**Kick-off: servo motor for a vertical packaging axis**

A builder of packaging machines needs a square-flange brushless servo motor, 55 mm frame, with a holding brake and an encoder. It drives a small vertical axis that must not drop when power fails. They will take 1,000 a year at a middle price, and they choose on service life and exchangeability before cost.

**Fixed by their machine and drive**
- Flange: pilot 40 j6 x 2.5 mm, four M4 screws on a 63 mm circle.
- Shaft: 9 j6 x 20 mm. Their pinion has a 15 mm hub with a 3 mm keyway and is kept on by an external retaining ring.
- Drive: 320 V DC bus, 24 V brake supply within 10%.
- Feedback: 2,500 pulses, index and three commutation tracks.
- One 21WA4 combination D-sub, inside the cabinet, on at least 0.8 m of fixed cable.

**Targets**
- 0.9 N m continuous, 3.6 N m peak for starts, up to 3,750 rpm.
- 150 N radial load at mid-shaft for 20,000 hours.
- The brake holds 1 N m with its supply off, also when worn, and leaves the shaft less than 1 degree of play. Emergency stops are rare.
- No more than 205 mm behind the mounting face. The body stays within a 65 mm square on the shaft axis; cable entries may reach 65 mm from the axis before the cables bend.
- At most 2.5 kg without cables.
- IP54, 0 to 40 °C, no fan. Insulation and earthing to IEC 60034-1. The drive must be warned before the winding overheats.
- Their workshop must be able to change the brake without cutting a wire.

**Our side**
We are a small motor builder with a machine shop and a winding room. This order can carry one larger tool and a few small, simple ones. Final assembly is two people at a bench.

## Design

**What the shaft asks for**

At 3,750 rpm (393 rad/s), 0.9 N m is 353 W. The 150 N load acts 10 mm ahead of the mounting face. With bearing centres 7.5 and 91 mm behind the face, the front one carries 150 x 101 / 83.5 = 181 N and the rear one 31 N.

The pinion needs a shoulder, so the front journal steps up from 9 to 12 mm and takes a 6001 bearing. With 45 N of axial preload its equivalent load is about 200 N, and at a rating of 5.1 kN its fatigue life is (5,100 / 200)³ million turns, about 74,000 hours. Grease will set the real life.

At the output keyway I count only the 7.2 mm of shaft left under the key: 3,600 / 73 = 49 N/mm² in torsion at peak. Doubled for the keyway's notch it is 98, and C45 yields in shear at about 200. The key sees 3.6 / 0.0045 = 800 N on 5 mm of straight flank about 1 mm high, or 160 N/mm², so the pinion should be steel.

**Torque from a 55 mm square**

The usual body is a round stack in an aluminium shell. The M4 heads on the 63 mm circle keep it to about 55 mm across. With a 3 mm shell and slots that reach a radius of 20.8 mm, it leaves 3.7 mm of iron behind the slots. Half a pole's flux needs about 7.7 mm x 0.85 T / 1.6 T = 4.1 mm. So I leave the shell out: square laminations, painted, are the body. At the tightest place, inside the stack pins, 5.2 mm of iron remains.

The stack is 96 sheets of M400-50A, 48 mm long, with twelve slots for a four-pole rotor. At 96,000 sheets a year the larger tool goes here, as a progressive die. A square stack cannot be skewed against cogging, so I split the magnets into two rows and turn one by 15 degrees, half a slot pitch.

The eight N42UH arcs are 2.5 mm thick and sit on an 18.2 mm core that is part of the shaft. Under 0.2 mm of glass tape they run with 0.45 mm of air. A moulded cage spaces them and sets the stagger.

Six coils of 150 turns should give about 0.64 N m per ampere rms, so 1.4 A for continuous torque and 5.6 A for peak. At top speed the line voltage peaks at 0.64 x 393 x √2 / √3 = 205 V, under the 320 V bus. Peak current adds √6 x 5.6 x 12 = 165 V to that in a hot winding, so peak torque belongs to starts, not to top speed.

Heat is the harder question. With roughly 54 m of 0.375 mm wire a phase, 12 ohm hot, continuous torque costs 3 x 1.4² x 12 = 71 W. Potting carries it into the iron, and the machine's flange must take a good share.

Insulating film closes round each coil side, paper parts the phases, and a 155 °C switch lies in the resin on the rear end turns.

**A stack that is never exactly 48 mm**

Sheets vary, so the stack is built to ±0.3 mm, and everything behind it moves by that much against the shaft. The front bearing is therefore locked on both rings and everything else may shift. The rear 608 slides in its seat against a wave spring. At about 35 N/mm and 1 mm of compression it gives 25 to 45 N over the tolerance. At 22 mm outside, the 608 also passes the 24.5 mm stator bore, so it can be pressed on before the rotor goes in.

For the encoder, a kit with a separate disc is shorter, but its optical gap would take the whole ±0.3 mm. I buy a closed hollow-shaft unit with its own bearings, 35 mm across. It is clamped wherever it lands, and a spring tether keeps it from turning.

**A brake that can be tested alone**

A permanent-magnet brake has almost no play, but it releases only within a band of coil current, which a hot coil on a supply that varies by 10% makes narrow. I choose springs that apply and a coil that releases.

Six springs of 0.65 mm wire give 6.4 N/mm x 3.65 mm = 23.5 N each, 141 N together. On two faces at 14.5 mm mean radius that holds 141 x 2 x 0.0145 x 0.4 = 1.6 N m, and 1.1 N m if friction falls to 0.28. I estimate that the hot coil at 21.6 V pulls 270 N across the new 0.15 mm gap and still releases at 0.28 mm. With the new gap set within 0.03 mm, that leaves 0.10 mm for wear.

Play comes from two fits. The disc's 13.5 mm square on a 13.45 mm hub gives 0.5 degrees, and 0.1 mm between armature and spacers at 19.5 mm radius gives 0.3.

Three spacers and screws close the brake as a unit, so gap, torque and release are checked on the bench. It then bolts to the rear end bell. The disc floats along its hub, which takes up the stack tolerance.

**Housings, leads and water**

Castings would need a die for each housing, which this order cannot carry. The housings are sawn from 6061-T6 square bar, turned and milled, with round spigots and bores that suit a lathe. Only the magnet cage, lead guard and friction disc get small moulds.

Five 48 x 1 mm O-rings, each squeezed 22%, seal the joints, and a gasket seals the gland plate. At the shaft, the front bearing's own contact seal does the work; a separate lip seal would add length and drag.

Motor leads pass the brake in a channel in its rim and end in a socket under the gland plate. The moulded guard holds that socket and sheathes hub and shaft. Paint stays off the joint faces, so the screws clamp every housing to the earthed rear bell.

The customer's connector has 17 signal contacts. Encoder and brake take 16, so the thermal switch returns through the encoder's 0 V.

**Putting it together**

Stator, rotor and brake are built separately. The rotor goes into the front bell; a fixture holds the shaft between centres while the stator passes over the magnets. Four M3 x 80 screws close the motor and hold 9.8 mm of thread in the rear bell. Brake, hub, guard and leads follow in the open, then the two housings slide over them. The power plug goes in from above, and encoder and cover follow.

To change the brake, the workshop removes everything behind it and the hub inside it, releases the lead contacts from the socket and sets commutation again afterwards.

**Check against the brief**

- Flange, shaft and pinion: met; 15.1 mm between shoulder and ring groove.
- Feedback, connector, cable: met; about 1 m of each cable.
- 0.9 N m continuous and 3.6 N m peak: to be tested. The 71 W is a lot for this surface, and the encoder allows only 120 °C. At that heat in 40 °C air, sides and back shed about 0.043 m² x 10 W/m²K x 80 K = 34 W, and the brake coil adds 10 W. Unless the buyer's flange can take the rest, the stack must grow. At peak current I estimate 640 kA/m on the magnets' edges against 750 that they bear at 140 °C.
- 3,750 rpm: met on voltage at continuous torque, 205 + 41 = 246 V against 320; to be confirmed hot.
- 150 N for 20,000 hours: met on fatigue; grease life to be worked out at the bearings' temperature, then tested.
- Brake holding 1 N m: not shown; 1.1 N m at poor friction and full wear, but springs 10% weak make it 0.99. They need a lower force limit, and the lining's worst friction must be measured. Release at low voltage: to be tested.
- Play: to be tested; the two fits give 0.8 degrees, and a loose hub key would add to it. The 0.2 left are 0.012 mm at the key, so it must fit without slack.
- Length: met, 183 mm. Body: met, 29.2 mm from the axis at the nameplate pins. Cable entries: met, 57.4 mm.
- Mass: met, about 2.0 kg estimated.
- IP54: to be tested; the bearing seal is the weak spot. If it leaks, the front bell must grow for a lip seal.
- Insulation and earthing: to be tested on every motor. Overheat warning: provided, trip to be tested. Peak current heats the copper by 18 K a second, faster than the capped switch follows, so the drive must limit its time.
- Brake change without cutting: met, at the price of a new commutation setting; whether their workshop can make it is still to be asked.
- Price: not costed; it must be before release.

One nuisance remains. The rear housings are full squares, so the M4 screws sit in corner recesses 67.5 mm long and need a short key. Their 7 mm heads fit, washers do not. The buyer has yet to agree.

design.py (build123d, millimetres) builds the pieces and their assembly, and ends with product, the parts list, where each made piece names the folder of its shop programs. Its other words: bodies: what moves as one, the first standing still; joins: how the copies of a body hold; joints: a tree, each at 0 in the pose drawn; after: joints that move first; stops: copies that meet at the end of a range; springs: their two ends; cables: drawn only; order: each copy with the way it comes from, and how far; show: about six seconds of the product at work; yearly: how many are made in a year; spec: the ratings, loads, sizes and flows of such a product; drives: what moves each axis. Part 1 of 3:

FILE: design.py
"""Brushless servo motor, 55 mm frame, with holding brake, optical encoder and two fixed cables.

Pieces on the axis are drawn with z pointing from the shaft end to the back, y up and x toward the nameplate.
A size that ends in _AT is a depth behind the mounting face. Turned outlines are lists of (diameter, z).
"""

import functools
import math
from collections import namedtuple

from build123d import *


# ---------------------------------------------------------------- frame
FRAME, FRAME_EDGE_R = 55, 0.8
HALF = FRAME / 2
FRONT_L, STACK_L, REAR_L, BRAKE_HOUSING_L, JUNCTION_L, COVER_L = 25.5, 48, 18, 26, 33.5, 32
STACK_AT = FRONT_L
REAR_AT = STACK_AT + STACK_L
BRAKE_HOUSING_AT = REAR_AT + REAR_L
JUNCTION_AT = BRAKE_HOUSING_AT + BRAKE_HOUSING_L
COVER_AT = JUNCTION_AT + JUNCTION_L
RELIEF_X, RELIEF_Y, RELIEF_R = 17.5, 18.6, 4.5  # corner reliefs for the mounting screws
LEAD_IN = 0.4

# IEC 60072 flange F63: pilot 40 j6, four holes for M4 on a 63 circle
FLANGE_T, FLANGE_CLIP_D = 6, 71.5
PILOT_D, PILOT_H, PILOT_RECESS_D = 40, 2.5, 32
MOUNT_PCD, MOUNT_HOLE_D = 63, 4.5
LIP_D, LIP_L = 22, 3.5  # the front bearing stands against this lip, and its own seal closes the shaft's exit

# Screws: clearance hole and tap drill of each thread
CLEAR = {2.5: 2.7, 3: 3.4}
PITCH = {2.5: 0.45, 3: 0.5, 12: 1.5, 16: 1.5}
TAP_DRILL = {2.5: 2.05, 3: 2.5, 12: 10.5, 16: 14.5}
DRILL_POINT = 140
PAN_HEAD = {2.5: (5, 2.1), 3: (5.6, 2.4)}  # ISO 7045
BUTTON_HEAD = {3: (5.7, 1.65, 2)}  # ISO 7380
CAP_HEAD = {2.5: (4.5, 2.5, 2), 3: (5.5, 3, 2.5)}  # ISO 4762
FLAT_HEAD = {3: (6.72, 2)}  # ISO 10642


def corners(x, y):
    return [(x, y), (-x, y), (-x, -y), (x, -y)]


def polar(radius, angle):
    return (radius * math.cos(math.radians(angle)), radius * math.sin(math.radians(angle)))


MOUNT_HOLES = [polar(MOUNT_PCD / 2, 45 + 90 * k) for k in range(4)]
TIE_SCREWS, TIE_L, TIE_BOLT_THREAD_L, TIE_NOTCH_W, TIE_NOTCH_DEPTH = corners(24, 15), 80, 18, 6.8, 3.3
HOUSING_SCREWS, HOUSING_SCREW_L, HOUSING_SINK = corners(21.5, 23), 25, 6.5
JUNCTION_SCREWS, JUNCTION_SCREW_L, JUNCTION_SINK = corners(23.5, 17), 35, 4
COVER_SCREWS, COVER_SCREW_L, COVER_SINK = corners(17.5, 23), 35, 2.6
SINK_D = 6
M3_THREAD_L, M3_DRILL_L, TIE_THREAD_L, TIE_DRILL_L = 6.6, 7.8, 11, 12.5  # blind holes
DOWEL_D, DOWEL_TIGHT_D, DOWEL_CLOSE_D, DOWEL_SLIP_D, DOWEL_LEAD_IN = 3, 2.98, 3.02, 3.1, 0.3
STACK_PINS, STACK_PIN_L, PIN_HOLE_L = [(13.5, 24), (-13.5, -24)], 55, 4.5  # they centre the stack on both bells
CLOCK_PIN, CLOCK_PIN_L, COVER_PIN, COVER_PIN_L, CLOCK_PIN_OUT = (15.5, -23), 32, (23, -23), 8, 3
COVER_PIN_HOLE_L = COVER_PIN_L - CLOCK_PIN_OUT + 1.5
SPIGOT_D, SPIGOT_L, SPIGOT_PLAY = 48, 2.5, 0.06
ORING_CORD, ORING_SEAT_D, ORING_SEAT_L = 1, 50.8, 0.78  # O-ring 48 x 1, squeezed 22%
FRONT_ROOM_L, REAR_ROOM_L = 10.5, 14
LEAD_WAY_R, LEAD_WAY_W, PAIR_WAY_R, PAIR_WAY_W, LEAD_WAY_SPAN = 21, 3, 19.3, 6, 28  # curved slots for the motor's leads and the encoder's pairs with their plug
MOTOR_LEADS_ANGLE, ENCODER_ANGLE = 300, 115

# ---------------------------------------------------------------- bearings
FRONT_BEARING, REAR_BEARING = (12, 28, 8), (8, 22, 7)  # 6001-2RS and 608-2RS: bore, outside, width
FRONT_BEARING_AT, REAR_BEARING_AT = LIP_L, REAR_AT + REAR_ROOM_L
SEAT_TIGHT, SEAT_CLOSE, SEAT_SLIDING = 0.005, 0.01, 0.02  # k5, H7 and G7
# The wave spring's ends overlap and it clings in its bore, where it keeps the shim. Free it is 2.4 high; it gives 25 to 45 N over the stack's tolerance.
WAVE_OD, WAVE_ID, WAVE_T, WAVE_H = 22, 18.2, 0.3, 1.4
SHIM = (21.9, 16.1, 0.3)  # DIN 988, between the wave spring and the aluminium
# DIN 471 and 472 circlips: groove diameter, thickness, ring width, lug height, plier hole, gap
TIP_CLIP, BEARING_CLIP, HUB_CLIP = (8.6, 1, 1.4, 2.2, 1, 1.6), (11.5, 1, 1.8, 3.3, 1.7, 3.3), (6.7, 0.8, 1.4, 2.8, 1.2, 1.6)
BORE_CLIP = (29.4, 1.2, 2.9, 4.8, 2, 5.4)
CLIP_PLAY = 0.1

# ---------------------------------------------------------------- stator: 12 slots, 4 poles, 6 coils of 150 turns in star
SHEET_T, STACK_TOLERANCE = 0.5, 0.3  # the stack is built to height, with a sheet more or less as the strip runs
SHEETS = round(STACK_L / SHEET_T)
WELD_GROOVE_W, WELD_GROOVE_DEPTH = 3.4, 0.7
STATOR_BORE, SLOTS, TOOTH_W = 24.5, 12, 3.4
SLOT_TOP, SLOT_FLOOR, SLOT_R, SLOT_MOUTH = 13.2, 20.8, 2.2, 1.8
LINER_T, LINER_CUFF = 0.2, 1.5
WEDGE_T, WEDGE_R, WEDGE_LAP = 0.25, 0.5, 3  # a channel whose legs lie inside the liner's, so that the film closes round the coil
LINER_L, LINER_TOP = STACK_L + 2 * LINER_CUFF, SLOT_TOP + 0.1
COILS, COIL_SPAN = 6, 90
END_TURN_INNER, END_TURN_OUTER, END_TURN_W, END_TURN_FROM, END_TURN_TO = 15.2, 19.8, 4.2, 2.1, 9.4  # the wires fill 70% of this bundle
END_TURN_R, CROSSING_R = 1, 5.5
PAPER_T, PAPER_W, PAPER_FROM, PAPER_CURL_R, PAPER_CURL = 0.2, 7.5, 1.8, 2.8, 50  # between the end turns of two phases
POTTING_D, POTTING_BORE, POTTING_L = 47.5, 25, 10
LEDGE_D, LEDGE_H = 43.4, 2.6  # the coils are joined on this ledge; the resin over the joints is left out
SWITCH_SIZE, SWITCH_ANGLE, SWITCH_R = (5.4, 13.5, 2.4), 10, 17  # it lies on the rear end turns
CAP_T, CAP_OVER, CAP_COVER = 0.3, 2, 0.5  # its insulating cap, how far this runs on over the leads, and the resin round it
EARTH_SCREW, EARTH_SCREW_L, TAG_ANGLE = polar(19.5, 235), 8, 337  # in the rear end bell, which is clamped bare to the stack
TAG_T, TAG_RING_D, TAG_W, TAG_EYE = 0.3, 5.5, 3, 10.5
LOCK_WASHER, TOOTHED_WASHER = (6.2, 3.6, 0.8), (6, 3.2, 0.4)  # DIN 127 B and DIN 6798 A for M3, pressed flat

# ---------------------------------------------------------------- rotor
SHAFT_D, SHAFT_OUT, TIP_CLIP_AT = 9, 20, -16.2  # 9 j6 x 20
CENTRE_HOLE_D, OUTPUT_KEY_AT = 2.6, -10.5
CORE_D, MAGNET_T, POLES, POLE_ARC, ROW_STAGGER, WRAP_T = 18.2, 2.5, 4, 72, 15, 0.2
MAGNET_L, MAGNET_D = STACK_L / 2, CORE_D + 2 * MAGNET_T
CAGE_T, CAGE_FINGER_L, CAGE_PLAY = 1, 6, 0.1  # it lies between the two rows of magnets, and its fingers space and stagger them
ROTOR_L = 2 * MAGNET_L + CAGE_T
ROTOR_AT, ROTOR_END = STACK_AT - CAGE_T / 2, REAR_AT + CAGE_T / 2
RING_BORE, RING_L, RING_CHAMFER, PRESS = 15, 3, 0.2, 0.04
FRONT_COLLAR_D, REAR_COLLAR_D, BRAKE_NECK_D, HUB_SEAT_D, ENCODER_SEAT_D = 14.5, 10.5, 7.8, 7, 6
ENCODER_SEAT_AT, SHAFT_END_AT, SLIP = 148, 166, 0.02
Key = namedtuple("Key", "wide long depth")
OUTPUT_KEY, HUB_KEY, KEYWAY_DEPTH = Key(3, 8, 1.8), Key(2, 8, 1.2), 1  # DIN 6885 A

# ---------------------------------------------------------------- brake, a closed unit that is tested before it is fitted
# It holds 6 springs x 23.5 N x 2 faces x 14.5 mm x friction: 1.6 N m at 0.4, and still 1.1 N m at 0.28. Set, it leaves the shaft 0.8 degrees of play.
# Hot and 10% under voltage, the coil pulls 270 N across the new gap and lifts the springs' 141 N up to a gap of 0.28.
BRAKE_AT, BRAKE_D, BRAKE_BODY_L, BRAKE_BORE = 97.5, 45, 18, 10
BRAKE_PILOT_D, BRAKE_PILOT_L = 17, 1.2
BRAKE_COIL_ID, BRAKE_COIL_OD, BRAKE_COIL_DEPTH, BRAKE_COIL_PLAY = 23, 33, 14.5, 0.4
CHANNEL_R, CHANNEL_W = 22, 6  # the sleeved leads pass the brake in this channel
BRAKE_NOTCH_W, BRAKE_NOTCH_DEPTH, BRAKE_NOTCH_ANGLE = 5, 12, MOTOR_LEADS_ANGLE + 8
BRAKE_R, BRAKE_SCREW_L, CLOSING_SCREW_L, CLOSING_THREAD_L, CLOSING_DRILL_L, SCALLOP_W = 19.5, 25, 16, 8.5, 10, 5.2
BRAKE_SCREW_ANGLES = [(MOTOR_LEADS_ANGLE + 87 + 120 * k) % 360 for k in range(3)]
SPACER_ANGLES = [(MOTOR_LEADS_ANGLE + 66 + 120 * k) % 360 for k in range(3)]
BRAKE_SCREWS, SPACERS = [polar(BRAKE_R, a) for a in BRAKE_SCREW_ANGLES], [polar(BRAKE_R, a) for a in SPACER_ANGLES]
BRAKE_SPRINGS = [polar(BRAKE_R, MOTOR_LEADS_ANGLE + a + 120 * k) for k in range(3) for a in (30, 45)]
SPRING_D, SPRING_WIRE, SPRING_COILS, SPRING_FITTED, SPRING_FREE, SPRING_POCKET_D = 3.6, 0.65, 11, 10, 13.65, 3.8
AIR_GAP, BRAKE_PLATE_T, ARMATURE_BORE = 0.15, 2.8, 12
DISC_D, LINING_BORE, DISC_T, DISC_RELIEF, DISC_BOSS_D, DISC_BOSS_L, DISC_DRAFT = 33.6, 24, 3, 0.5, 23, 2.5, 1
DISC_SQUARE, DISC_CORNER_R, DISC_PLAY = 13.5, 1.25, 0.05
SPACER_D, SPACER_SEAT_D, SPACER_SEAT_L, GUIDE_D = 4.45, 4.5, 1, 4.55
SPACER_L = SPACER_SEAT_L + AIR_GAP + BRAKE_PLATE_T + DISC_T  # ground in sets to suit armature and disc, for a gap within 0.03
POLE_FACE_AT = BRAKE_AT + BRAKE_BODY_L
ARMATURE_AT = POLE_FACE_AT + AIR_GAP
DISC_AT = ARMATURE_AT + BRAKE_PLATE_T
FIXED_PLATE_AT = DISC_AT + DISC_T
SPRING_AT = ARMATURE_AT - SPRING_FITTED
HUB_AT, HUB_L, HUB_SQUARE, HUB_D, HUB_CHAMFER, HUB_LEAD_IN = 116.2, 9, DISC_SQUARE - DISC_PLAY, 17.5, 0.5, 0.2
HUB_NECK_D, HUB_NECK_L, HUB_CONE_L = 11, 2.6, 1.2

# ---------------------------------------------------------------- lead guard and power plug
GUARD_AT, GUARD_T, GUARD_WALL, GUARD_DOME_D, GUARD_DOME_L, GUARD_BORE, GUARD_L = FIXED_PLATE_AT + BRAKE_PLATE_T, 1.5, 1.2, 27, 3.8, 8.4, 24
GUARD_SCREWS, GUARD_SCREW_L, GUARD_NOTCH_W = [polar(BRAKE_R, a) for a in (47, 227)], 4, 4.8
MOULD_DRAFT, MOULD_R = 0.5, 0.5
TONGUE_T, RAIL, RAIL_H, HOLDER_H = 1.7, 0.8, 5, 10  # the socket wedges onto two tongues of the guard, which are this thick at its front end
SOCKET_X, SOCKET_FOOT, SOCKET_SIZE = 10.3, -6, (7.4, 17, 15.8)
POWER_PLUG_OUT, POWER_PLUG_IN, CONTACT_PITCH = 7.8, 6.2, 3
LATCH_W, LATCH_T, LATCH_CATCH, LATCH_REACH = 3.4, 1, 0.6, 2.5

# ---------------------------------------------------------------- junction housing and glands
BRAKE_ROOM_D, BRAKE_ROOM_L, JUNCTION_BORE, RIB_BORE, RIB_AT, RIB_T = 46, 10, 45, 11.5, 145.5, 4
PORT_AT, PORT_SCREW_L = 141.3, 6  # the closed motor is tested for leaks through this hole
GLANDS_AT, GLAND_PLATE_W, GLAND_PLATE_L, GLAND_PLATE_T, GLAND_PLATE_R = 136.5, 51, 28, 7.5, 2
GLAND_PAD_W, GLAND_PLATE_SLOPE, GLAND_SCREW_SEAT, GLAND_NOTCH_R = 41, 30, 3.4, 3
GLAND_PLATE_END_T = GLAND_PLATE_T - (GLAND_PLATE_W - GLAND_PAD_W) / 2 * math.tan(math.radians(GLAND_PLATE_SLOPE))
GLAND_SCREWS, GLAND_SCREW_L = corners(22.3, 10.8), 8
M25_THREAD_L, M25_DRILL_L = 5.4, 6.2
OPENING_W, OPENING_L, OPENING_R, OPENING_DEPTH = 31, 17, 3, 12
GASKET_W, GASKET_L, GASKET_BAND, GASKET_T, GASKET_SEAT, GASKET_PLAY = 45.4, 24.4, 3.2, 1.5, 1.2, 0.4  # squeezed 20%
POWER_CABLE_D, FEEDBACK_CABLE_D = 9, 5.6
Gland = namedtuple("Gland", "thread across high cable place body_turn nut_turn")
LARGE_GLAND = Gland(thread=16, across=20, high=21.5, cable=POWER_CABLE_D, place=9.5, body_turn=8, nut_turn=32)
SMALL_GLAND = Gland(thread=12, across=16, high=19, cable=FEEDBACK_CABLE_D, place=-12.5, body_turn=40, nut_turn=15)
GLAND_THREAD_L, GLAND_HEX_H, JACKET_END = 6, 3.6, 10
NAMEPLATE_L, NAMEPLATE_H, NAMEPLATE_T, NAMEPLATE_R, NAMEPLATE_AT = 38, 51.5, 0.5, 1, 98.3
NAME_PINS, NAME_PIN_D, NAME_PIN_L, NAME_PIN_HEAD = (21, -21), 2, 3, (3.5, 1.2)  # ISO 8746
NAME_PIN_CLEAR, NAME_PIN_HOLE_L = 2.3, 3.5
COVER_BACK_T = 3

# ---------------------------------------------------------------- encoder; drawn with its socket toward +y
# A closed unit that rides on the shaft on its own bearings; its tether keeps it from turning and yields to run-out and heat.
ENCODER_PLATE_AT, ENCODER_PLATE_T, ENCODER_PLATE_BORE = RIB_AT + RIB_T, 4, 6.5
ENCODER_AT, ENCODER_TURN = ENCODER_PLATE_AT + ENCODER_PLATE_T, ENCODER_ANGLE - 90
PLATE_SCREW_R, PLATE_SCREW_ANGLES, PLATE_SCREW_L = 21.2, (45, 225), 8
ENCODER_D, ENCODER_L, ENCODER_STANDOFF, ENCODER_BASE_L = 35, 22, 5.5, 6
ENCODER_HUB_D, ENCODER_HUB_GAP, ENCODER_HUB_L, SET_SCREW_Z, SET_SCREW_L, SET_SCREW_ANGLES = 12, 0.6, 14, 2.9, 3, (250, 340)
TETHER_R, TETHER_T, TETHER_W, TETHER_EAR_W, TETHER_EAR_R, TETHER_TRIM, TETHER_SCREW_L = 21, 0.3, 8, 13, 23.6, 8, 4  # its slots trim commutation by 8 degrees each way
TETHER_SCREWS = [(TETHER_R, 0), (-TETHER_R, 0)]
PLUG_SIZE, PLUG_OUT, PLUG_Z, PLUG_WALL_Y = (10.5, 6, 4), 2.5, 18.8, 10

# ---------------------------------------------------------------- leads and connector
LEAD_D, EARTH_LEAD_D, PAIR_D, THIN_LEAD_D = 1.3, 1.6, 1.3, 0.8
LEAD_PITCH, PAIR_PITCH, PAIR_R = 3.9, 1.4, 20.5  # degrees from lead to lead and mm from pair to pair
SLEEVE_WALL, SLEEVE_PLAY, SLEEVE_L, PAIR_SLEEVE_L = 0.25, 0.05, 16, 9
SLEEVES_AT, PAIR_SLEEVE_AT = (REAR_AT + REAR_ROOM_L, GUARD_AT + GUARD_T + 1 - SLEEVE_L), RIB_AT - 0.5
PHASE_STARTS = [(260, 7.5), (200, 6), (145, 4.5)]  # angle and height above the stack
SERIES_LINKS, STAR_LINKS = [(245, 80, 3.3), (185, 20, 7.5), (123, -34, 6)], [(-37, 12, 4.5), (18, 72, 4.5)]  # from, to, height
HOOD_W, HOOD_L, HOOD_T, HOOD_NECK_W, HOOD_SHOULDER_L, HOOD_WALL, HOOD_ENTRY = 70, 48, 16, 38, 20, 1.6, 10
HOOD_PLACE, HOOD_TURN = (-126, 130), -12
# IEC 60807 combination D-sub 21WA4 in shell C: 17 signal pins between four large cavities
DSUB_FLANGE, DSUB_SHELL, DSUB_SCREW_PITCH, DSUB_INSULATOR_L = (69.3, 12.5, 0.8), (55.4, 8.4, 6), 63.5, 6
SIGNAL_PIN, SIGNAL_PITCH, SIGNAL_ROWS = (1, 5), 2.77, ((9, -1.4), (8, 1.4))
PHASE_CAVITIES, EARTH_CAVITY, EARTH_PIN = (-24, -17.1, 24), 17.1, (3.6, 6.5)  # earth is the longest pin: it makes first and breaks last
SHROUD_D, SHROUD_BORE, SHROUD_BACK, PHASE_PIN = 4.8, 2.6, 14, (1, 3)  # each phase pin lies sunk in its own PTFE tube, which also covers its crimp

UP = (Align.CENTER, Align.CENTER, Align.MIN)
DOWN = (Align.CENTER, Align.CENTER, Align.MAX)


# ================================================================ turned outlines
def oring_mouth(z, way):
    """A housing's mouth: the O-ring's seat, then a lead-in to the bore."""
    floor = z + way * ORING_SEAT_L
    return [(ORING_SEAT_D, z), (ORING_SEAT_D, floor), (SPIGOT_D + 0.4, floor), (SPIGOT_D, floor + way * 0.2)]


def spigot(d, root, tip):
    way = math.copysign(1, tip - root)
    return [(d, root), (d, tip - way * LEAD_IN), (d - 2 * LEAD_IN, tip)]


def clip_groove(d, clip, z):
    return [(d, z), (clip[0], z), (clip[0], z + clip[1] + CLIP_PLAY), (d, z + clip[1] + CLIP_PLAY)]


def step_down(d, z, chamfer_size=0.3):
    return [(d, z - chamfer_size), (d - 2 * chamfer_size, z)]


def step_up(d, z, chamfer_size=0.3):
    return [(d - 2 * chamfer_size, z), (d, z + chamfer_size)]


FRONT_SEAT_D, REAR_SEAT_D = FRONT_BEARING[1] + SEAT_CLOSE, REAR_BEARING[1] + SEAT_SLIDING
BORE_CLIP_AT = FRONT_BEARING_AT + FRONT_BEARING[2]
FRONT_ROOM_AT = FRONT_L - FRONT_ROOM_L
PILOT = spigot(PILOT_D, 0, -PILOT_H)
FRONT_RECESS = [(PILOT_RECESS_D + 0.6, -PILOT_H), (PILOT_RECESS_D, 0.3 - PILOT_H), (PILOT_RECESS_D, 0), (LIP_D + 0.6, 0), (LIP_D, 0.3), (LIP_D, LIP_L)]
FRONT_BORE = [(FRONT_SEAT_D, FRONT_BEARING_AT), (FRONT_SEAT_D, FRONT_ROOM_AT - LEAD_IN), (FRONT_SEAT_D + 2 * LEAD_IN, FRONT_ROOM_AT),
              (SPIGOT_D, FRONT_ROOM_AT), *oring_mouth(FRONT_L, -1)[::-1]]

REAR_END = BRAKE_AT - REAR_AT
WAVE_SEAT = REAR_ROOM_L + REAR_BEARING[2] + WAVE_H + SHIM[2]
REAR_SPIGOT = spigot(SPIGOT_D - SPIGOT_PLAY, REAR_L, REAR_END)
REAR_BORE = [*oring_mouth(0, 1), (SPIGOT_D, REAR_ROOM_L), (REAR_SEAT_D + 2 * LEAD_IN, REAR_ROOM_L),
             (REAR_SEAT_D, REAR_ROOM_L + LEAD_IN), (REAR_SEAT_D, WAVE_SEAT), (BRAKE_PILOT_D, WAVE_SEAT), (BRAKE_PILOT_D, REAR_END - 0.3), (BRAKE_PILOT_D + 0.6, REAR_END)]

BRAKE_HOUSING_BORE = oring_mouth(0, 1) + oring_mouth(BRAKE_HOUSING_L, -1)[::-1]

RIB_FRONT, RIB_BACK = RIB_AT - JUNCTION_AT, RIB_AT + RIB_T - JUNCTION_AT
JUNCTION_SPIGOT = spigot(SPIGOT_D - SPIGOT_PLAY, 0, -SPIGOT_L)
JUNCTION_ROOM = [(BRAKE_ROOM_D + 0.4, -SPIGOT_L), (BRAKE_ROOM_D, 0.2 - SPIGOT_L), (BRAKE_ROOM_D, BRAKE_ROOM_L), (JUNCTION_BORE, BRAKE_ROOM_L + 0.5), (JUNCTION_BORE, RIB_FRONT),
                 (RIB_BORE + 2, RIB_FRONT), (RIB_BORE, RIB_FRONT + 1), (RIB_BORE, RIB_BACK)]
JUNCTION_RECESS = [(SPIGOT_D, RIB_BACK), (SPIGOT_D, JUNCTION_L - 0.2), (SPIGOT_D + 0.4, JUNCTION_L)]

COVER_BORE = oring_mouth(0, 1) + [(SPIGOT_D, COVER_L - COVER_BACK_T)]

FRONT_JOURNAL_D, REAR_JOURNAL_D, RING_SEAT_D = FRONT_BEARING[0] + SEAT_TIGHT, REAR_BEARING[0] + SEAT_TIGHT, RING_BORE + PRESS
SHAFT_FRONT = [*step_up(SHAFT_D, -SHAFT_OUT, 0.5), (SHAFT_D, 0), *step_up(FRONT_JOURNAL_D, 0), (FRONT_JOURNAL_D, BORE_CLIP_AT), *step_up(FRONT_COLLAR_D, BORE_CLIP_AT, 0.2),
               (FRONT_COLLAR_D, ROTOR_AT - RING_L - 1), (RING_SEAT_D, ROTOR_AT - RING_L), (RING_SEAT_D, ROTOR_AT), (CORE_D, ROTOR_AT)]
SHAFT_REAR = [(CORE_D, ROTOR_END), (RING_SEAT_D, ROTOR_END), *step_down(RING_SEAT_D, ROTOR_END + RING_L + 0.5), (REAR_COLLAR_D, ROTOR_END + RING_L + 0.5), *step_down(REAR_COLLAR_D, REAR_BEARING_AT, 0.2),
              (REAR_JOURNAL_D, REAR_BEARING_AT), (REAR_JOURNAL_D, REAR_BEARING_AT + REAR_BEARING[2]), (BRAKE_NECK_D, REAR_BEARING_AT + REAR_BEARING[2] + 1), (BRAKE_NECK_D, HUB_AT),
              (HUB_SEAT_D - SLIP, HUB_AT), *step_down(HUB_SEAT_D - SLIP, ENCODER_SEAT_AT, 0.1), (ENCODER_SEAT_D - SLIP, ENCODER_SEAT_AT), *step_down(ENCODER_SEAT_D - SLIP, SHAFT_END_AT)]
SHAFT_GROOVES = [(SHAFT_D, TIP_CLIP, TIP_CLIP_AT), (FRONT_JOURNAL_D, BEARING_CLIP, FRONT_BEARING_AT - BEARING_CLIP[1] - CLIP_PLAY), (HUB_SEAT_D, HUB_CLIP, HUB_AT + HUB_L)]
KEY_SEATS = [(OUTPUT_KEY, SHAFT_D, OUTPUT_KEY_AT), (HUB_KEY, HUB_SEAT_D - SLIP, HUB_AT + HUB_L / 2)]  # both toward -y

BRAKE_BODY_OUTSIDE = spigot(BRAKE_PILOT_D - SPIGOT_PLAY, 0, -BRAKE_PILOT_L)[::-1] + step_up(BRAKE_D, 0, 0.2) + [(BRAKE_D, BRAKE_BODY_L)]
HUB_OUTSIDE = [*step_up(HUB_NECK_D, 0), (HUB_NECK_D, HUB_NECK_L), (HUB_D, HUB_NECK_L + HUB_CONE_L), *step_down(HUB_D, HUB_L, HUB_CHAMFER)]
HUB_BORE = [(HUB_SEAT_D + 2 * HUB_LEAD_IN, 0), (HUB_SEAT_D, HUB_LEAD_IN), (HUB_SEAT_D, HUB_L - HUB_LEAD_IN), (HUB_SEAT_D + 2 * HUB_LEAD_IN, HUB_L)]

LEAN = 2 * math.tan(math.radians(MOULD_DRAFT))  # on the diameter
GUARD_TUBE_D, GUARD_TAPER = GUARD_BORE + 2 * GUARD_WALL, LEAN * (GUARD_L - GUARD_DOME_L)
GUARD_OUTSIDE = [(BRAKE_D, 0), (BRAKE_D, GUARD_T), (GUARD_DOME_D + 2 * MOULD_R, GUARD_T), (GUARD_DOME_D, GUARD_T + MOULD_R), *step_down(GUARD_DOME_D - 0.1, GUARD_DOME_L, MOULD_R),
                 (GUARD_TUBE_D + GUARD_TAPER + 2 * MOULD_R, GUARD_DOME_L), (GUARD_TUBE_D + GUARD_TAPER, GUARD_DOME_L + MOULD_R), *step_down(GUARD_TUBE_D, GUARD_L)]
GUARD_INSIDE = [(GUARD_DOME_D - 2 * GUARD_WALL, 0), *step_down(GUARD_DOME_D - 2 * GUARD_WALL - 0.1, GUARD_DOME_L - GUARD_WALL), (GUARD_BORE + GUARD_TAPER + 2 * MOULD_R, GUARD_DOME_L - GUARD_WALL),
                (GUARD_BORE + GUARD_TAPER, GUARD_DOME_L - GUARD_WALL + MOULD_R), (GUARD_BORE, GUARD_L)]


# ================================================================ shared sketches and features
def half_section(outline):
    """The half section between a turned outline and the axis."""
    with BuildSketch(Plane.XZ) as section:
        Polygon((0, outline[0][1]), *[(d / 2, z) for d, z in outline], (0, outline[-1][1]), align=None)
    return section.sketch


def ring_section(outside, bore, length, outer_chamfer=0.0, inner_chamfer=0.0):
    with BuildSketch(Plane.XZ) as section:
        with Locations((bore / 2, 0)):
            Rectangle((outside - bore) / 2, length, align=(Align.MIN, Align.MIN))
        if outer_chamfer:
            chamfer(section.vertices().group_by(Axis.X)[-1], outer_chamfer)
        if inner_chamfer:
            chamfer(section.vertices().group_by(Axis.X)[0], inner_chamfer)
    return section.sketch


def frame_sketch():
    with BuildSketch() as square:
        RectangleRounded(FRAME, FRAME, FRAME_EDGE_R)
    return square.sketch


def relief_sketch(z=0):
    with BuildSketch(Plane.XY.offset(z)) as reliefs:
        with Locations(*corners(RELIEF_X + 10, RELIEF_Y + 10)):
            RectangleRounded(20, 20, RELIEF_R)
    return reliefs.sketch


def lead_way_sketch(angle, z, width=LEAD_WAY_W, radius=LEAD_WAY_R):
    with BuildSketch(Plane.XY.offset(z)) as way:
        with BuildLine(mode=Mode.PRIVATE):
            arc = CenterArc((0, 0), radius, angle - LEAD_WAY_SPAN / 2, LEAD_WAY_SPAN)
        SlotArc(arc, width)
    return way.sketch


def rim_notches_sketch(width, angles):
    """Notches from the brake's screw circle out through its rim."""
    with BuildSketch() as notches:
        with Locations(*[Rot(0, 0, a) * Pos(BRAKE_R + width / 2, 0) for a in angles]):
            SlotCenterToCenter(width, width)
    return notches.sketch


def blind_hole(d, depth, thread=None, thread_l=0, lead_in=0):
    """A drilled hole from z = 0 along +z, with its point, and its thread at the major diameter or its lead-in."""
    point = d / 2 / math.tan(math.radians(DRILL_POINT / 2))
    mouth = [(thread / 2, 0), (thread / 2, thread_l), (d / 2, thread_l)] if thread else [(d / 2, lead_in)]
    if lead_in:
        mouth.insert(0, (d / 2 + lead_in, 0))
    with BuildPart() as hole:
        with BuildSketch(Plane.XZ):
            Polygon((0, 0), *mouth, (d / 2, depth), (0, depth + point), align=None)
        revolve(axis=Axis.Z)
    return hole.part


def from_back(places, z):
    """Places on a back face, looking forward."""
    return [Location((x, y, z), (180, 0, 0)) for x, y in places]


# ================================================================ housings
def make_front_bell():
    with BuildPart() as bell:
        extrude(frame_sketch(), amount=FRONT_L)
        Cylinder(FLANGE_CLIP_D / 2, FRONT_L, align=UP, mode=Mode.INTERSECT)
        extrude(relief_sketch(FLANGE_T), amount=FRONT_L, mode=Mode.SUBTRACT)
        revolve(half_section(PILOT), Axis.Z)
        revolve(half_section(FRONT_RECESS + FRONT_BORE), Axis.Z, mode=Mode.SUBTRACT)
        revolve(half_section(clip_groove(FRONT_SEAT_D, BORE_CLIP, BORE_CLIP_AT)[1:3]), Axis.Z, mode=Mode.SUBTRACT)
        with Locations(*MOUNT_HOLES):
            Hole(MOUNT_HOLE_D / 2)
        with BuildSketch():  # notches that sink the tie screws' heads
            with Locations(*[(x + math.copysign(TIE_NOTCH_W / 2, x), y) for x, y in TIE_SCREWS]):
                SlotCenterToCenter(TIE_NOTCH_W, TIE_NOTCH_W)
        extrude(amount=TIE_NOTCH_DEPTH, mode=Mode.SUBTRACT)
        with Locations(*TIE_SCREWS):
            Hole(CLEAR[3] / 2)
        with Locations(*from_back(STACK_PINS, FRONT_L)):
            add(blind_hole(DOWEL_CLOSE_D, PIN_HOLE_L, lead_in=DOWEL_LEAD_IN), mode=Mode.SUBTRACT)
    return bell.part


def make_rear_bell():
    with BuildPart() as bell:
        extrude(frame_sketch(), amount=REAR_L)
        revolve(half_section(REAR_SPIGOT), Axis.Z)
        revolve(half_section(REAR_BORE), Axis.Z, mode=Mode.SUBTRACT)
        with Locations(*TIE_SCREWS):
            add(blind_hole(TAP_DRILL[3], TIE_DRILL_L, 3, TIE_THREAD_L), mode=Mode.SUBTRACT)
        with Locations(*from_back(HOUSING_SCREWS, REAR_L)):
            add(blind_hole(TAP_DRILL[3], M3_DRILL_L, 3, M3_THREAD_L), mode=Mode.SUBTRACT)
        with Locations(*STACK_PINS):
            add(blind_hole(DOWEL_CLOSE_D, PIN_HOLE_L, lead_in=DOWEL_LEAD_IN), mode=Mode.SUBTRACT)
        with Locations(*from_back([CLOCK_PIN], REAR_L)):
            add(blind_hole(DOWEL_SLIP_D, PIN_HOLE_L), mode=Mode.SUBTRACT)
        with Locations(*BRAKE_SCREWS):
            Hole(2.5 / 2)
        with Locations(EARTH_SCREW):
            Hole(3 / 2)
        extrude(lead_way_sketch(MOTOR_LEADS_ANGLE, REAR_ROOM_L), amount=REAR_END, mode=Mode.SUBTRACT)
    return bell.part


def make_brake_housing():
    with BuildPart() as housing:
        extrude(frame_sketch(), amount=BRAKE_HOUSING_L)
        revolve(half_section(BRAKE_HOUSING_BORE), Axis.Z, mode=Mode.SUBTRACT)
        with Locations(Plane.XY.offset(BRAKE_HOUSING_L)):
            with Locations(*HOUSING_SCREWS):
                CounterBoreHole(CLEAR[3] / 2, SINK_D / 2, HOUSING_SINK)
        with Locations(*from_back(JUNCTION_SCREWS, BRAKE_HOUSING_L)):
            add(blind_hole(TAP_DRILL[3], M3_DRILL_L, 3, M3_THREAD_L), mode=Mode.SUBTRACT)
        with Locations(CLOCK_PIN):
            Hole(DOWEL_TIGHT_D / 2)
        with Locations(*[Plane((HALF, y, NAMEPLATE_AT - BRAKE_HOUSING_AT), z_dir=(-1, 0, 0)) for y in NAME_PINS]):
            add(blind_hole(NAME_PIN_D, NAME_PIN_HOLE_L), mode=Mode.SUBTRACT)
    return housing.part


def make_junction_housing():
    top = Plane((0, HALF, GLANDS_AT - JUNCTION_AT), x_dir=(1, 0, 0), z_dir=(0, -1, 0))
    side = Plane((-HALF, 0, PORT_AT - JUNCTION_AT), z_dir=(-1, 0, 0))
    with BuildPart() as housing:
        extrude(frame_sketch(), amount=JUNCTION_L)
        revolve(half_section(JUNCTION_SPIGOT), Axis.Z)
        revolve(half_section(JUNCTION_ROOM + JUNCTION_RECESS), Axis.Z, mode=Mode.SUBTRACT)
        with Locations(Plane.XY.offset(JUNCTION_L)):
            with Locations(*JUNCTION_SCREWS):
                CounterBoreHole(CLEAR[3] / 2, SINK_D / 2, JUNCTION_SINK)
        with Locations(*from_back(COVER_SCREWS, JUNCTION_L)):
            add(blind_hole(TAP_DRILL[3], M3_DRILL_L, 3, M3_THREAD_L), mode=Mode.SUBTRACT)
        with Locations(CLOCK_PIN, *from_back([COVER_PIN], JUNCTION_L)):
            add(blind_hole(DOWEL_SLIP_D, PIN_HOLE_L), mode=Mode.SUBTRACT)
        with BuildSketch(Plane.XY.offset(RIB_FRONT)):  # tapped through the rib for the encoder plate
            with Locations(*[polar(PLATE_SCREW_R, a + ENCODER_TURN) for a in PLATE_SCREW_ANGLES]):
                Circle(2.5 / 2)
        extrude(amount=RIB_T, mode=Mode.SUBTRACT)
        extrude(lead_way_sketch(ENCODER_ANGLE, RIB_FRONT, PAIR_WAY_W, PAIR_WAY_R), amount=RIB_T, mode=Mode.SUBTRACT)
        with BuildSketch(top):  # both plugs go in here
            RectangleRounded(OPENING_W, OPENING_L, OPENING_R)
        extrude(amount=OPENING_DEPTH, mode=Mode.SUBTRACT)
        with Locations(top):
            with Locations(*GLAND_SCREWS):
                add(blind_hole(TAP_DRILL[2.5], M25_DRILL_L, 2.5, M25_THREAD_L), mode=Mode.SUBTRACT)
        with Locations(side):
            CounterSinkHole(3 / 2, FLAT_HEAD[3][0] / 2, depth=HALF / 2, counter_sink_angle=90)
    return housing.part


def make_encoder_cover():
    with BuildPart() as cover:
        extrude(frame_sketch(), amount=COVER_L)
        revolve(half_section(COVER_BORE), Axis.Z, mode=Mode.SUBTRACT)
        with Locations(Plane.XY.offset(COVER_L)):
            with Locations(*COVER_SCREWS):
                CounterBoreHole(CLEAR[3] / 2, SINK_D / 2, COVER_SINK)
        with Locations(COVER_PIN):
            add(blind_hole(DOWEL_TIGHT_D, COVER_PIN_HOLE_L), mode=Mode.SUBTRACT)
    return cover.part


def make_gland_plate():
    """z is up from the housing's top face; the sloped ends lie toward +x and -x."""
    with BuildPart() as plate:
        with BuildSketch():
            RectangleRounded(GLAND_PLATE_W, GLAND_PLATE_L, GLAND_PLATE_R)
        extrude(amount=GLAND_PLATE_T)
        with BuildSketch(Plane.XZ):
            Polygon((GLAND_PAD_W / 2, GLAND_PLATE_T), (GLAND_PLATE_W / 2, GLAND_PLATE_END_T), (GLAND_PLATE_W / 2, GLAND_PLATE_T), align=None)
            mirror(about=Plane.YZ)
        extrude(amount=GLAND_PLATE_L, both=True, mode=Mode.SUBTRACT)
        with BuildSketch(Plane.XY.offset(GLAND_SCREW_SEAT)):  # corner notches for the screws' heads
            with Locations(*[(x + math.copysign(GLAND_NOTCH_R, x), y + math.copysign(GLAND_NOTCH_R, y)) for x, y in GLAND_SCREWS]):
                RectangleRounded(4 * GLAND_NOTCH_R, 4 * GLAND_NOTCH_R, GLAND_NOTCH_R)
        extrude(amount=GLAND_PLATE_T, mode=Mode.SUBTRACT)
        with BuildSketch():  # the gasket's seat
            SlotOverall(GASKET_W + GASKET_PLAY, GASKET_L + GASKET_PLAY)
        extrude(amount=GASKET_SEAT, mode=Mode.SUBTRACT)
        with Locations(*GLAND_SCREWS):
            Hole(CLEAR[2.5] / 2)
        for gland in (LARGE_GLAND, SMALL_GLAND):
            with Locations((gland.place, 0)):
                Hole(gland.thread / 2)
    return plate.part


def make_gasket():
    with BuildPart() as gasket:
        with BuildSketch():
            SlotOverall(GASKET_W, GASKET_L)
            SlotOverall(GASKET_W - 2 * GASKET_BAND, GASKET_L - 2 * GASKET_BAND, mode=Mode.SUBTRACT)
        extrude(amount=GASKET_T)
    return gasket.part


def make_nameplate():
    with BuildPart() as label:
        with BuildSketch():
            RectangleRounded(NAMEPLATE_L, NAMEPLATE_H, NAMEPLATE_R)
            with Locations(*[(0, y) for y in NAME_PINS]):
                Circle(NAME_PIN_CLEAR / 2, mode=Mode.SUBTRACT)
        extrude(amount=NAMEPLATE_T)
    return label.part


# ================================================================ stator
def slot_half_width(x, inset=0.0):
    """Half the width of the slot on +x, between teeth with parallel sides."""
    half_pitch = math.pi / SLOTS
    return x * math.tan(half_pitch) - (TOOTH_W / 2 + inset) / math.cos(half_pitch)


def slot_sketch(inset=0.0, top=SLOT_TOP):
    floor = SLOT_FLOOR - inset
    with BuildSketch() as slot:
        Polygon((top, -slot_half_width(top, inset)), (floor, -slot_half_width(floor, inset)), (floor, slot_half_width(floor, inset)), (top, slot_half_width(top, inset)), align=None)
        fillet(slot.vertices().group_by(Axis.X)[-1], SLOT_R - inset)
    return slot.sketch


def slot_mouths_sketch(start):
    with BuildSketch() as mouths:
        with PolarLocations(SLOT_TOP, SLOTS):
            Rectangle(SLOT_TOP - start, SLOT_MOUTH, align=(Align.MAX, Align.CENTER))
    return mouths.sketch


WELD_GROOVE_R = (WELD_GROOVE_W**2 / 4 + WELD_GROOVE_DEPTH**2) / (2 * WELD_GROOVE_DEPTH)
WELD_GROOVES = [(0, side * (HALF + WELD_GROOVE_R - WELD_GROOVE_DEPTH)) for side in (1, -1)]


def make_lamination():
    with BuildPart() as sheet:
        with BuildSketch():
            Rectangle(FRAME, FRAME)
            add(relief_sketch(), mode=Mode.SUBTRACT)
            with Locations(*WELD_GROOVES):
                Circle(WELD_GROOVE_R, mode=Mode.SUBTRACT)
            Circle(STATOR_BORE / 2, mode=Mode.SUBTRACT)
            with PolarLocations(0, SLOTS):
                add(slot_sketch(), mode=Mode.SUBTRACT)
            add(slot_mouths_sketch(STATOR_BORE / 2 - 1), mode=Mode.SUBTRACT)
            with Locations(*TIE_SCREWS):
                Circle(CLEAR[3] / 2, mode=Mode.SUBTRACT)
            with Locations(*STACK_PINS):
                Circle(DOWEL_CLOSE_D / 2, mode=Mode.SUBTRACT)
        extrude(amount=SHEET_T)
    return sheet.part


def make_slot_liner():
    with BuildPart() as liner:
        with BuildSketch(Plane.XY.offset(-LINER_CUFF)):
            add(slot_sketch(top=LINER_TOP))
            add(slot_sketch(LINER_T), mode=Mode.SUBTRACT)
        extrude(amount=LINER_L)
    return liner.part


def wedge_sketch(inset=0.0):
    """The part of the lined slot that the wedge takes; with an inset, the room inside the wedge."""
    top, tip, side = SLOT_TOP + inset, SLOT_TOP + WEDGE_LAP, LINER_T + inset
    with BuildSketch() as channel:
        Polygon((top, -slot_half_width(top, side)), (tip, -slot_half_width(tip, side)), (tip, slot_half_width(tip, side)), (top, slot_half_width(top, side)), align=None)
        fillet(channel.vertices().group_by(Axis.X)[0], WEDGE_R - inset)
    return channel.sketch


def make_slot_wedge():
    with BuildPart() as wedge:
        with BuildSketch(Plane.XY.offset(-LINER_CUFF)):
            add(wedge_sketch())
            add(wedge_sketch(WEDGE_T), mode=Mode.SUBTRACT)
        extrude(amount=LINER_L)
    return wedge.part


def end_turn_sketch():
    """An end turn starts in the outer layer and crosses to the inner one in two arcs, so that six coils nest."""
    third = COIL_SPAN / 3
    first, lands, outward = Vector(polar(END_TURN_OUTER - CROSSING_R, third)), Vector(polar(END_TURN_INNER, 2 * third)), Vector(polar(1, 2 * third))
    second_r = ((lands - first).length ** 2 - CROSSING_R**2) / (2 * (CROSSING_R - (lands - first).dot(outward)))
    middle = first + (lands + outward * second_r - first).normalized() * CROSSING_R
    with BuildLine() as path:
        outer = CenterArc((0, 0), END_TURN_OUTER, 0, third)
        inward = TangentArc(outer @ 1, middle, tangent=outer % 1)
        TangentArc(middle, lands, tangent=inward % 1)
        CenterArc((0, 0), END_TURN_INNER, 2 * third, third)
    with BuildSketch() as band:
        SlotArc(path.wire(), END_TURN_W)
    return band.sketch


@functools.cache
def make_phase_paper():
    """It lies where one end turn passes inside the next, and curls round the bend of each."""
    with BuildLine() as path:
        between = CenterArc((0, 0), (END_TURN_INNER + END_TURN_OUTER) / 2, 2 * COIL_SPAN / 3, COIL_SPAN / 3)
        JernArc(between @ 0, -(between % 0), PAPER_CURL_R, PAPER_CURL)
        JernArc(between @ 1, between % 1, PAPER_CURL_R, PAPER_CURL)
    with BuildPart() as paper:
        with BuildSketch():
            SlotArc(path.wire(), PAPER_T)
        extrude(amount=PAPER_W)
    return paper.part


PAPER_PLACES = [Pos(0, 0, z) * Rot(0, 0, k * 360 / COILS) for z in (-PAPER_FROM - PAPER_W, STACK_L + PAPER_FROM) for k in range(COILS)]


@functools.cache
def end_turns():
    with BuildPart() as turns:
        with BuildSketch(Plane.XY.offset(-END_TURN_TO), Plane.XY.offset(STACK_L + END_TURN_FROM)):
            add(end_turn_sketch())
        extrude(amount=END_TURN_TO - END_TURN_FROM)
        fillet([e for k in (0, -1) for e in turns.edges().group_by(Axis.Z)[k]], END_TURN_R)
    return turns.part


def make_coil():
    """Two sides, three slots apart, and the end turns between them."""
    with BuildSketch() as sides:
        with PolarLocations(0, 2, 0, 2 * COIL_SPAN):
            add(slot_sketch(LINER_T, SLOT_TOP + WEDGE_LAP))
            add(wedge_sketch(WEDGE_T))
    with BuildPart() as coil:
        add(end_turns())
        with BuildSketch(Plane.XY.offset(-LINER_CUFF)):
            add(sides.sketch)
        extrude(amount=LINER_L)
        with BuildSketch(Plane.XY.offset(-END_TURN_FROM)):  # the wires gather between slot and end turn
            add(sides.sketch)
            add(end_turn_sketch(), mode=Mode.INTERSECT)
        extrude(amount=STACK_L + 2 * END_TURN_FROM)
    return coil.part


def round_the_switch(skin):
    """The switch with a skin on its sides, top, bottom and far end, run on to the cap's mouth at -y."""
    wide, long, high = SWITCH_SIZE
    with BuildPart() as block:
        with Locations((0, (skin - CAP_OVER) / 2, CAP_T + high / 2)):
            Box(wide + 2 * skin, long + CAP_OVER + skin, high + 2 * skin)
    return block.part


def make_thermal_switch():
    with BuildPart() as switch:
        with Locations((0, 0, CAP_T)):
            Box(*SWITCH_SIZE, align=UP)
        fillet(switch.edges().filter_by(Axis.Z), 0.8)
    return switch.part


def make_switch_cap():
    with BuildPart() as cap:
        add(round_the_switch(CAP_T))
        add(round_the_switch(0), mode=Mode.SUBTRACT)
    return cap.part


SWITCH_PLACE = Rot(0, 0, SWITCH_ANGLE) * Pos(SWITCH_R, 0, STACK_L + END_TURN_TO)


def make_potting():
    """Resin round both ends of the winding, joined through the slots' mouths."""
    # It is drawn in under vacuum and also fills the slots between the wires
    with BuildPart() as resin:
        with BuildSketch(Plane.XY.offset(-POTTING_L), Plane.XY.offset(STACK_L)):
            Circle(POTTING_D / 2)
            Circle(POTTING_BORE / 2, mode=Mode.SUBTRACT)
        extrude(amount=POTTING_L)
        chamfer([e for k in (0, -1) for e in resin.edges().filter_by(GeomType.CIRCLE).group_by(Axis.Z)[k]], LEAD_IN)
        extrude(slot_mouths_sketch(POTTING_BORE / 2 + 0.1), amount=STACK_L)
        with Locations(SWITCH_PLACE):
            add(round_the_switch(CAP_T + CAP_COVER))
        with BuildSketch(Plane.XY.offset(-END_TURN_FROM)):
            with PolarLocations(0, SLOTS):
                add(slot_sketch())
        extrude(amount=STACK_L + 2 * END_TURN_FROM, mode=Mode.SUBTRACT)
        with PolarLocations(0, COILS):
            add(end_turns(), mode=Mode.SUBTRACT)
        with Locations(*PAPER_PLACES):
            add(make_phase_paper(), mode=Mode.SUBTRACT)
        with Locations(SWITCH_PLACE):
            add(round_the_switch(CAP_T), mode=Mode.SUBTRACT)
        with BuildSketch(Plane.XY.offset(STACK_L + LEDGE_H)):
            Circle(FRAME / 2)
            Circle(LEDGE_D / 2, mode=Mode.SUBTRACT)
        extrude(amount=POTTING_L, mode=Mode.SUBTRACT)
    return resin.part


# ================================================================ rotor
def key_floor(key, d, z):
    return Plane((0, key.depth - d / 2, z), x_dir=(0, 0, 1), z_dir=(0, -1, 0))


def make_shaft():
    """z is the depth behind the mounting face."""
    with BuildPart() as shaft:
        revolve(half_section(SHAFT_FRONT + SHAFT_REAR), Axis.Z)
        for d, clip, z in SHAFT_GROOVES:
            with BuildSketch(Plane.XZ):
                Polygon(*[(across / 2, along) for across, along in clip_groove(d + 1, clip, z)], align=None)
            revolve(axis=Axis.Z, mode=Mode.SUBTRACT)
        for key, d, z in KEY_SEATS:
            with BuildSketch(key_floor(key, d, z)):
                SlotOverall(key.long, key.wide)
            extrude(amount=key.wide, mode=Mode.SUBTRACT)
        with Locations((0, 0, -SHAFT_OUT), *from_back([(0, 0)], SHAFT_END_AT)):  # 60 degree centres
            Cone(CENTRE_HOLE_D / 2, 0, CENTRE_HOLE_D / 2 / math.tan(math.radians(30)), align=UP, mode=Mode.SUBTRACT)
    return shaft.part


def make_magnet():
    with BuildPart() as magnet:
        revolve(ring_section(MAGNET_D, CORE_D + 0.04, MAGNET_L), Axis.Z, POLE_ARC)
    return magnet.part

def make_magnet_cage():
    """A ring on z = 0 with a finger in each gap between the poles, forward for one row and backward for the other."""
    pole_pitch, outer, inner = 360 / POLES, (MAGNET_D - CAGE_PLAY) / 2, (CORE_D + CAGE_PLAY) / 2
    half = (pole_pitch - POLE_ARC) / 2 - math.degrees(CAGE_PLAY / 2 / inner)
    with BuildSketch() as finger:
        Polygon((0, 0), polar(2 * outer, -half), polar(2 * outer, half), align=None)
        Circle(outer, mode=Mode.INTERSECT)
        Circle(inner, mode=Mode.SUBTRACT)
    with BuildPart() as cage:
        revolve(ring_section(2 * outer, 2 * inner, CAGE_T), Axis.Z)
        for row, way in enumerate((-1, 1)):
            with BuildSketch(Plane.XY.offset(row * CAGE_T)):
                with PolarLocations(0, POLES, (pole_pitch + POLE_ARC) / 2 + row * ROW_STAGGER):
                    add(finger.sketch)
            extrude(amount=way * CAGE_FINGER_L, taper=MOULD_DRAFT)
    return cage.part


def make_rotor_wrap():
    with BuildPart() as wrap:
        revolve(ring_section(MAGNET_D + 2 * WRAP_T, MAGNET_D + 0.02, ROTOR_L), Axis.Z)
    return wrap.part


def make_balance_ring():
    with BuildPart() as ring:
        revolve(ring_section(MAGNET_D, RING_BORE, RING_L, RING_CHAMFER, LEAD_IN), Axis.Z)
    return ring.part


def make_inner_ring(bore, outside, width):
    with BuildPart() as ring:
        revolve(ring_section(bore + 0.32 * (outside - bore), bore, width, 0, 0.3), Axis.Z)
        with Locations((0, 0, width / 2)):  # raceway
            Torus((outside + bore) / 4, 0.14 * (outside - bore) + 0.02, mode=Mode.SUBTRACT)
    return ring.part


def make_outer_ring(bore, outside, width):
    """With its balls and both rubber seals, which lie a little below the faces."""
    inside = bore + 0.32 * (outside - bore) + 0.2
    with BuildPart() as ring:
        revolve(ring_section(outside, inside, width, 0.3), Axis.Z)
        with Locations((0, 0, 0), (0, 0, width)):
            Cylinder(outside / 2 - 0.12 * (outside - bore), 0.6, mode=Mode.SUBTRACT)
        with Locations((0, 0, width / 2)):
            Torus((outside + bore) / 4, 0.14 * (outside - bore))
    return ring.part


def make_wave_washer():
    wave = (WAVE_H - WAVE_T) / 2
    rims = [Edge.make_spline([(*polar(d / 2, a), wave + wave * math.cos(math.radians(3 * a))) for a in range(0, 360, 10)], periodic=True) for d in (WAVE_ID, WAVE_OD)]
    with BuildPart() as washer:
        extrude(Face.make_surface_from_curves(*rims), amount=WAVE_T, dir=(0, 0, 1))
    return washer.part


def make_shim():
    with BuildPart() as shim:
        revolve(ring_section(*SHIM), Axis.Z)
    return shim.part


def make_shaft_circlip(groove, thick, band, lug, eye, gap):
    inner, lug_w = groove / 2, 2 * eye
    across = (gap + lug_w) / 2
    with BuildPart() as ring:
        with BuildSketch() as flat:
            with Locations((0, 0.2 * band)):
                Circle(inner + 0.8 * band)
            with Locations((-across, -0.6 * inner), (across, -0.6 * inner)):
                Rectangle(lug_w, inner + lug, align=(Align.CENTER, Align.MAX))
            Circle(inner + lug, mode=Mode.INTERSECT)
            Circle(inner, mode=Mode.SUBTRACT)
            Rectangle(gap, inner + 2 * lug, align=(Align.CENTER, Align.MAX), mode=Mode.SUBTRACT)
            fillet(flat.vertices(), 0.15 * band)
            down = math.sqrt((inner + lug - eye) ** 2 - across**2)
            with Locations((-across, -down), (across, -down)):
                Circle(eye / 2, mode=Mode.SUBTRACT)
        extrude(amount=thick)
    return ring.part


def make_bore_circlip(groove, thick, band, lug, eye, gap):
    outer = groove / 2
    reach, across = outer - lug + eye, gap / 2 + eye
    turn = math.asin(across / reach)
    with BuildPart() as ring:
        with BuildSketch() as flat:
            Circle(outer + band)
            with Locations((0, -0.2 * band)):
                Circle(outer - 0.8 * band, mode=Mode.SUBTRACT)
            with Locations(Rot(0, 0, math.degrees(turn)) * Pos(-gap / 4, -outer)):
                Rectangle(2 * eye + gap / 2, 2 * lug)
            mirror(about=Plane.YZ)
            Circle(outer, mode=Mode.INTERSECT)
            Rectangle(gap, 2 * outer, align=(Align.CENTER, Align.MAX), mode=Mode.SUBTRACT)
            fillet(flat.vertices(), 0.2 * band)
            with Locations(*[(side * across, -reach * math.cos(turn)) for side in (-1, 1)]):
                Circle(eye / 2, mode=Mode.SUBTRACT)
        extrude(amount=thick)
    return ring.part


def make_key(wide, long, *_):
    with BuildPart() as key:
        with BuildSketch():
            SlotOverall(long, wide)
        extrude(amount=wide)
        chamfer(key.faces().filter_by(Plane.XY).edges(), 0.2)
    return key.part


# ================================================================ brake
def make_brake_body():
    with BuildPart() as body:
        revolve(half_section(BRAKE_BODY_OUTSIDE), Axis.Z)
        Hole(BRAKE_BORE / 2)
        with BuildSketch(Plane.XY.offset(BRAKE_BODY_L)):  # the coil's groove
            Circle(BRAKE_COIL_OD / 2)
            Circle(BRAKE_COIL_ID / 2, mode=Mode.SUBTRACT)
        extrude(amount=-BRAKE_COIL_DEPTH, mode=Mode.SUBTRACT)
        extrude(lead_way_sketch(MOTOR_LEADS_ANGLE, 0, CHANNEL_W, CHANNEL_R), amount=BRAKE_BODY_L, mode=Mode.SUBTRACT)
        with Locations(Rot(0, 0, BRAKE_NOTCH_ANGLE) * Pos(BRAKE_R, 0, BRAKE_BODY_L)):  # the way of the coil's leads
            Box(BRAKE_D - BRAKE_COIL_OD - 2, BRAKE_NOTCH_W, BRAKE_NOTCH_DEPTH, align=DOWN, mode=Mode.SUBTRACT)
        with Locations(*from_back(BRAKE_SPRINGS, BRAKE_BODY_L)):
            Cylinder(SPRING_POCKET_D / 2, SPRING_FITTED - AIR_GAP, align=UP, mode=Mode.SUBTRACT)
        with Locations(*from_back(SPACERS, BRAKE_BODY_L)):
            Cylinder(SPACER_SEAT_D / 2, SPACER_SEAT_L, align=UP, mode=Mode.SUBTRACT)
            add(blind_hole(TAP_DRILL[2.5], CLOSING_DRILL_L, 2.5, CLOSING_THREAD_L), mode=Mode.SUBTRACT)
        with Locations(*BRAKE_SCREWS):
            Hole(CLEAR[2.5] / 2)
    return body.part


def make_brake_coil():
    with BuildPart() as coil:
        revolve(ring_section(BRAKE_COIL_OD - BRAKE_COIL_PLAY, BRAKE_COIL_ID + BRAKE_COIL_PLAY, BRAKE_COIL_DEPTH - 0.5, 0.3, 0.3), Axis.Z)
    return coil.part


def make_brake_spring():
    with BuildPart() as spring:
        revolve(ring_section(SPRING_D, SPRING_D - 2 * SPRING_WIRE, SPRING_FITTED), Axis.Z)
    return spring.part


def make_brake_spacer():
    with BuildPart() as spacer:
        revolve(ring_section(SPACER_D, CLEAR[2.5], SPACER_L), Axis.Z)
    return spacer.part


def brake_plate_sketch(bore):
    """With the channel for the leads, and scallops through which the mounting screws go."""
    with BuildSketch() as plate:
        Circle(BRAKE_D / 2)
        Circle(bore / 2, mode=Mode.SUBTRACT)
        add(lead_way_sketch(MOTOR_LEADS_ANGLE, 0, CHANNEL_W, CHANNEL_R), mode=Mode.SUBTRACT)
        add(rim_notches_sketch(SCALLOP_W, BRAKE_SCREW_ANGLES), mode=Mode.SUBTRACT)
    return plate.sketch


def make_armature():
    with BuildPart() as armature:
        extrude(brake_plate_sketch(ARMATURE_BORE), amount=BRAKE_PLATE_T)
        with Locations(*SPACERS):  # the spacers take the braking torque here
            Hole(GUIDE_D / 2)
    return armature.part


def make_fixed_plate():
    with BuildPart() as plate:
        extrude(brake_plate_sketch(LINING_BORE), amount=BRAKE_PLATE_T)
        with Locations(*SPACERS):
            Hole(CLEAR[2.5] / 2)
        with Locations(*GUARD_SCREWS):
            Hole(2.5 / 2)
    return plate.part


def make_friction_disc(skin=0):
    """It rubs outside LINING_BORE only. With a skin on its faces, its boss and its square it is the moulded blank."""
    lean, top = 2 * math.tan(math.radians(DISC_DRAFT)), DISC_T + DISC_BOSS_L
    rim = [(DISC_D - lean * (DISC_T + skin), -skin), (DISC_D + lean * skin, DISC_T + skin)]
    with BuildPart() as disc:
        revolve(half_section([*rim, (DISC_BOSS_D + 2 * skin, DISC_T + skin), (DISC_BOSS_D + skin, top)]), Axis.Z)
        revolve(half_section([(LINING_BORE + 2 * skin, -skin), (LINING_BORE - 2 * DISC_RELIEF, DISC_RELIEF)]), Axis.Z, mode=Mode.SUBTRACT)
        with BuildSketch():
            RectangleRounded(DISC_SQUARE - 2 * skin, DISC_SQUARE - 2 * skin, DISC_CORNER_R)
        extrude(amount=top, taper=DISC_DRAFT if skin else 0, mode=Mode.SUBTRACT)
    return disc.part


def make_brake_hub():
    """Its neck reaches into the armature's bore, and the cone behind this leads the square into the disc."""
    with BuildPart() as hub:
        revolve(half_section(HUB_OUTSIDE), Axis.Z)
        revolve(half_section(HUB_BORE), Axis.Z, mode=Mode.SUBTRACT)
        Box(HUB_SQUARE, HUB_SQUARE, HUB_L, align=UP, mode=Mode.INTERSECT)
        Box(HUB_SEAT_D / 2 + KEYWAY_DEPTH, HUB_KEY.wide, HUB_L, align=(Align.MIN, Align.CENTER, Align.MIN), mode=Mode.SUBTRACT)
    return hub.part


# ================================================================ lead guard and power plug
SOCKET_TOP, SOCKET_FROM = SOCKET_FOOT + SOCKET_SIZE[1], GLANDS_AT - SOCKET_SIZE[2] / 2 - GUARD_AT
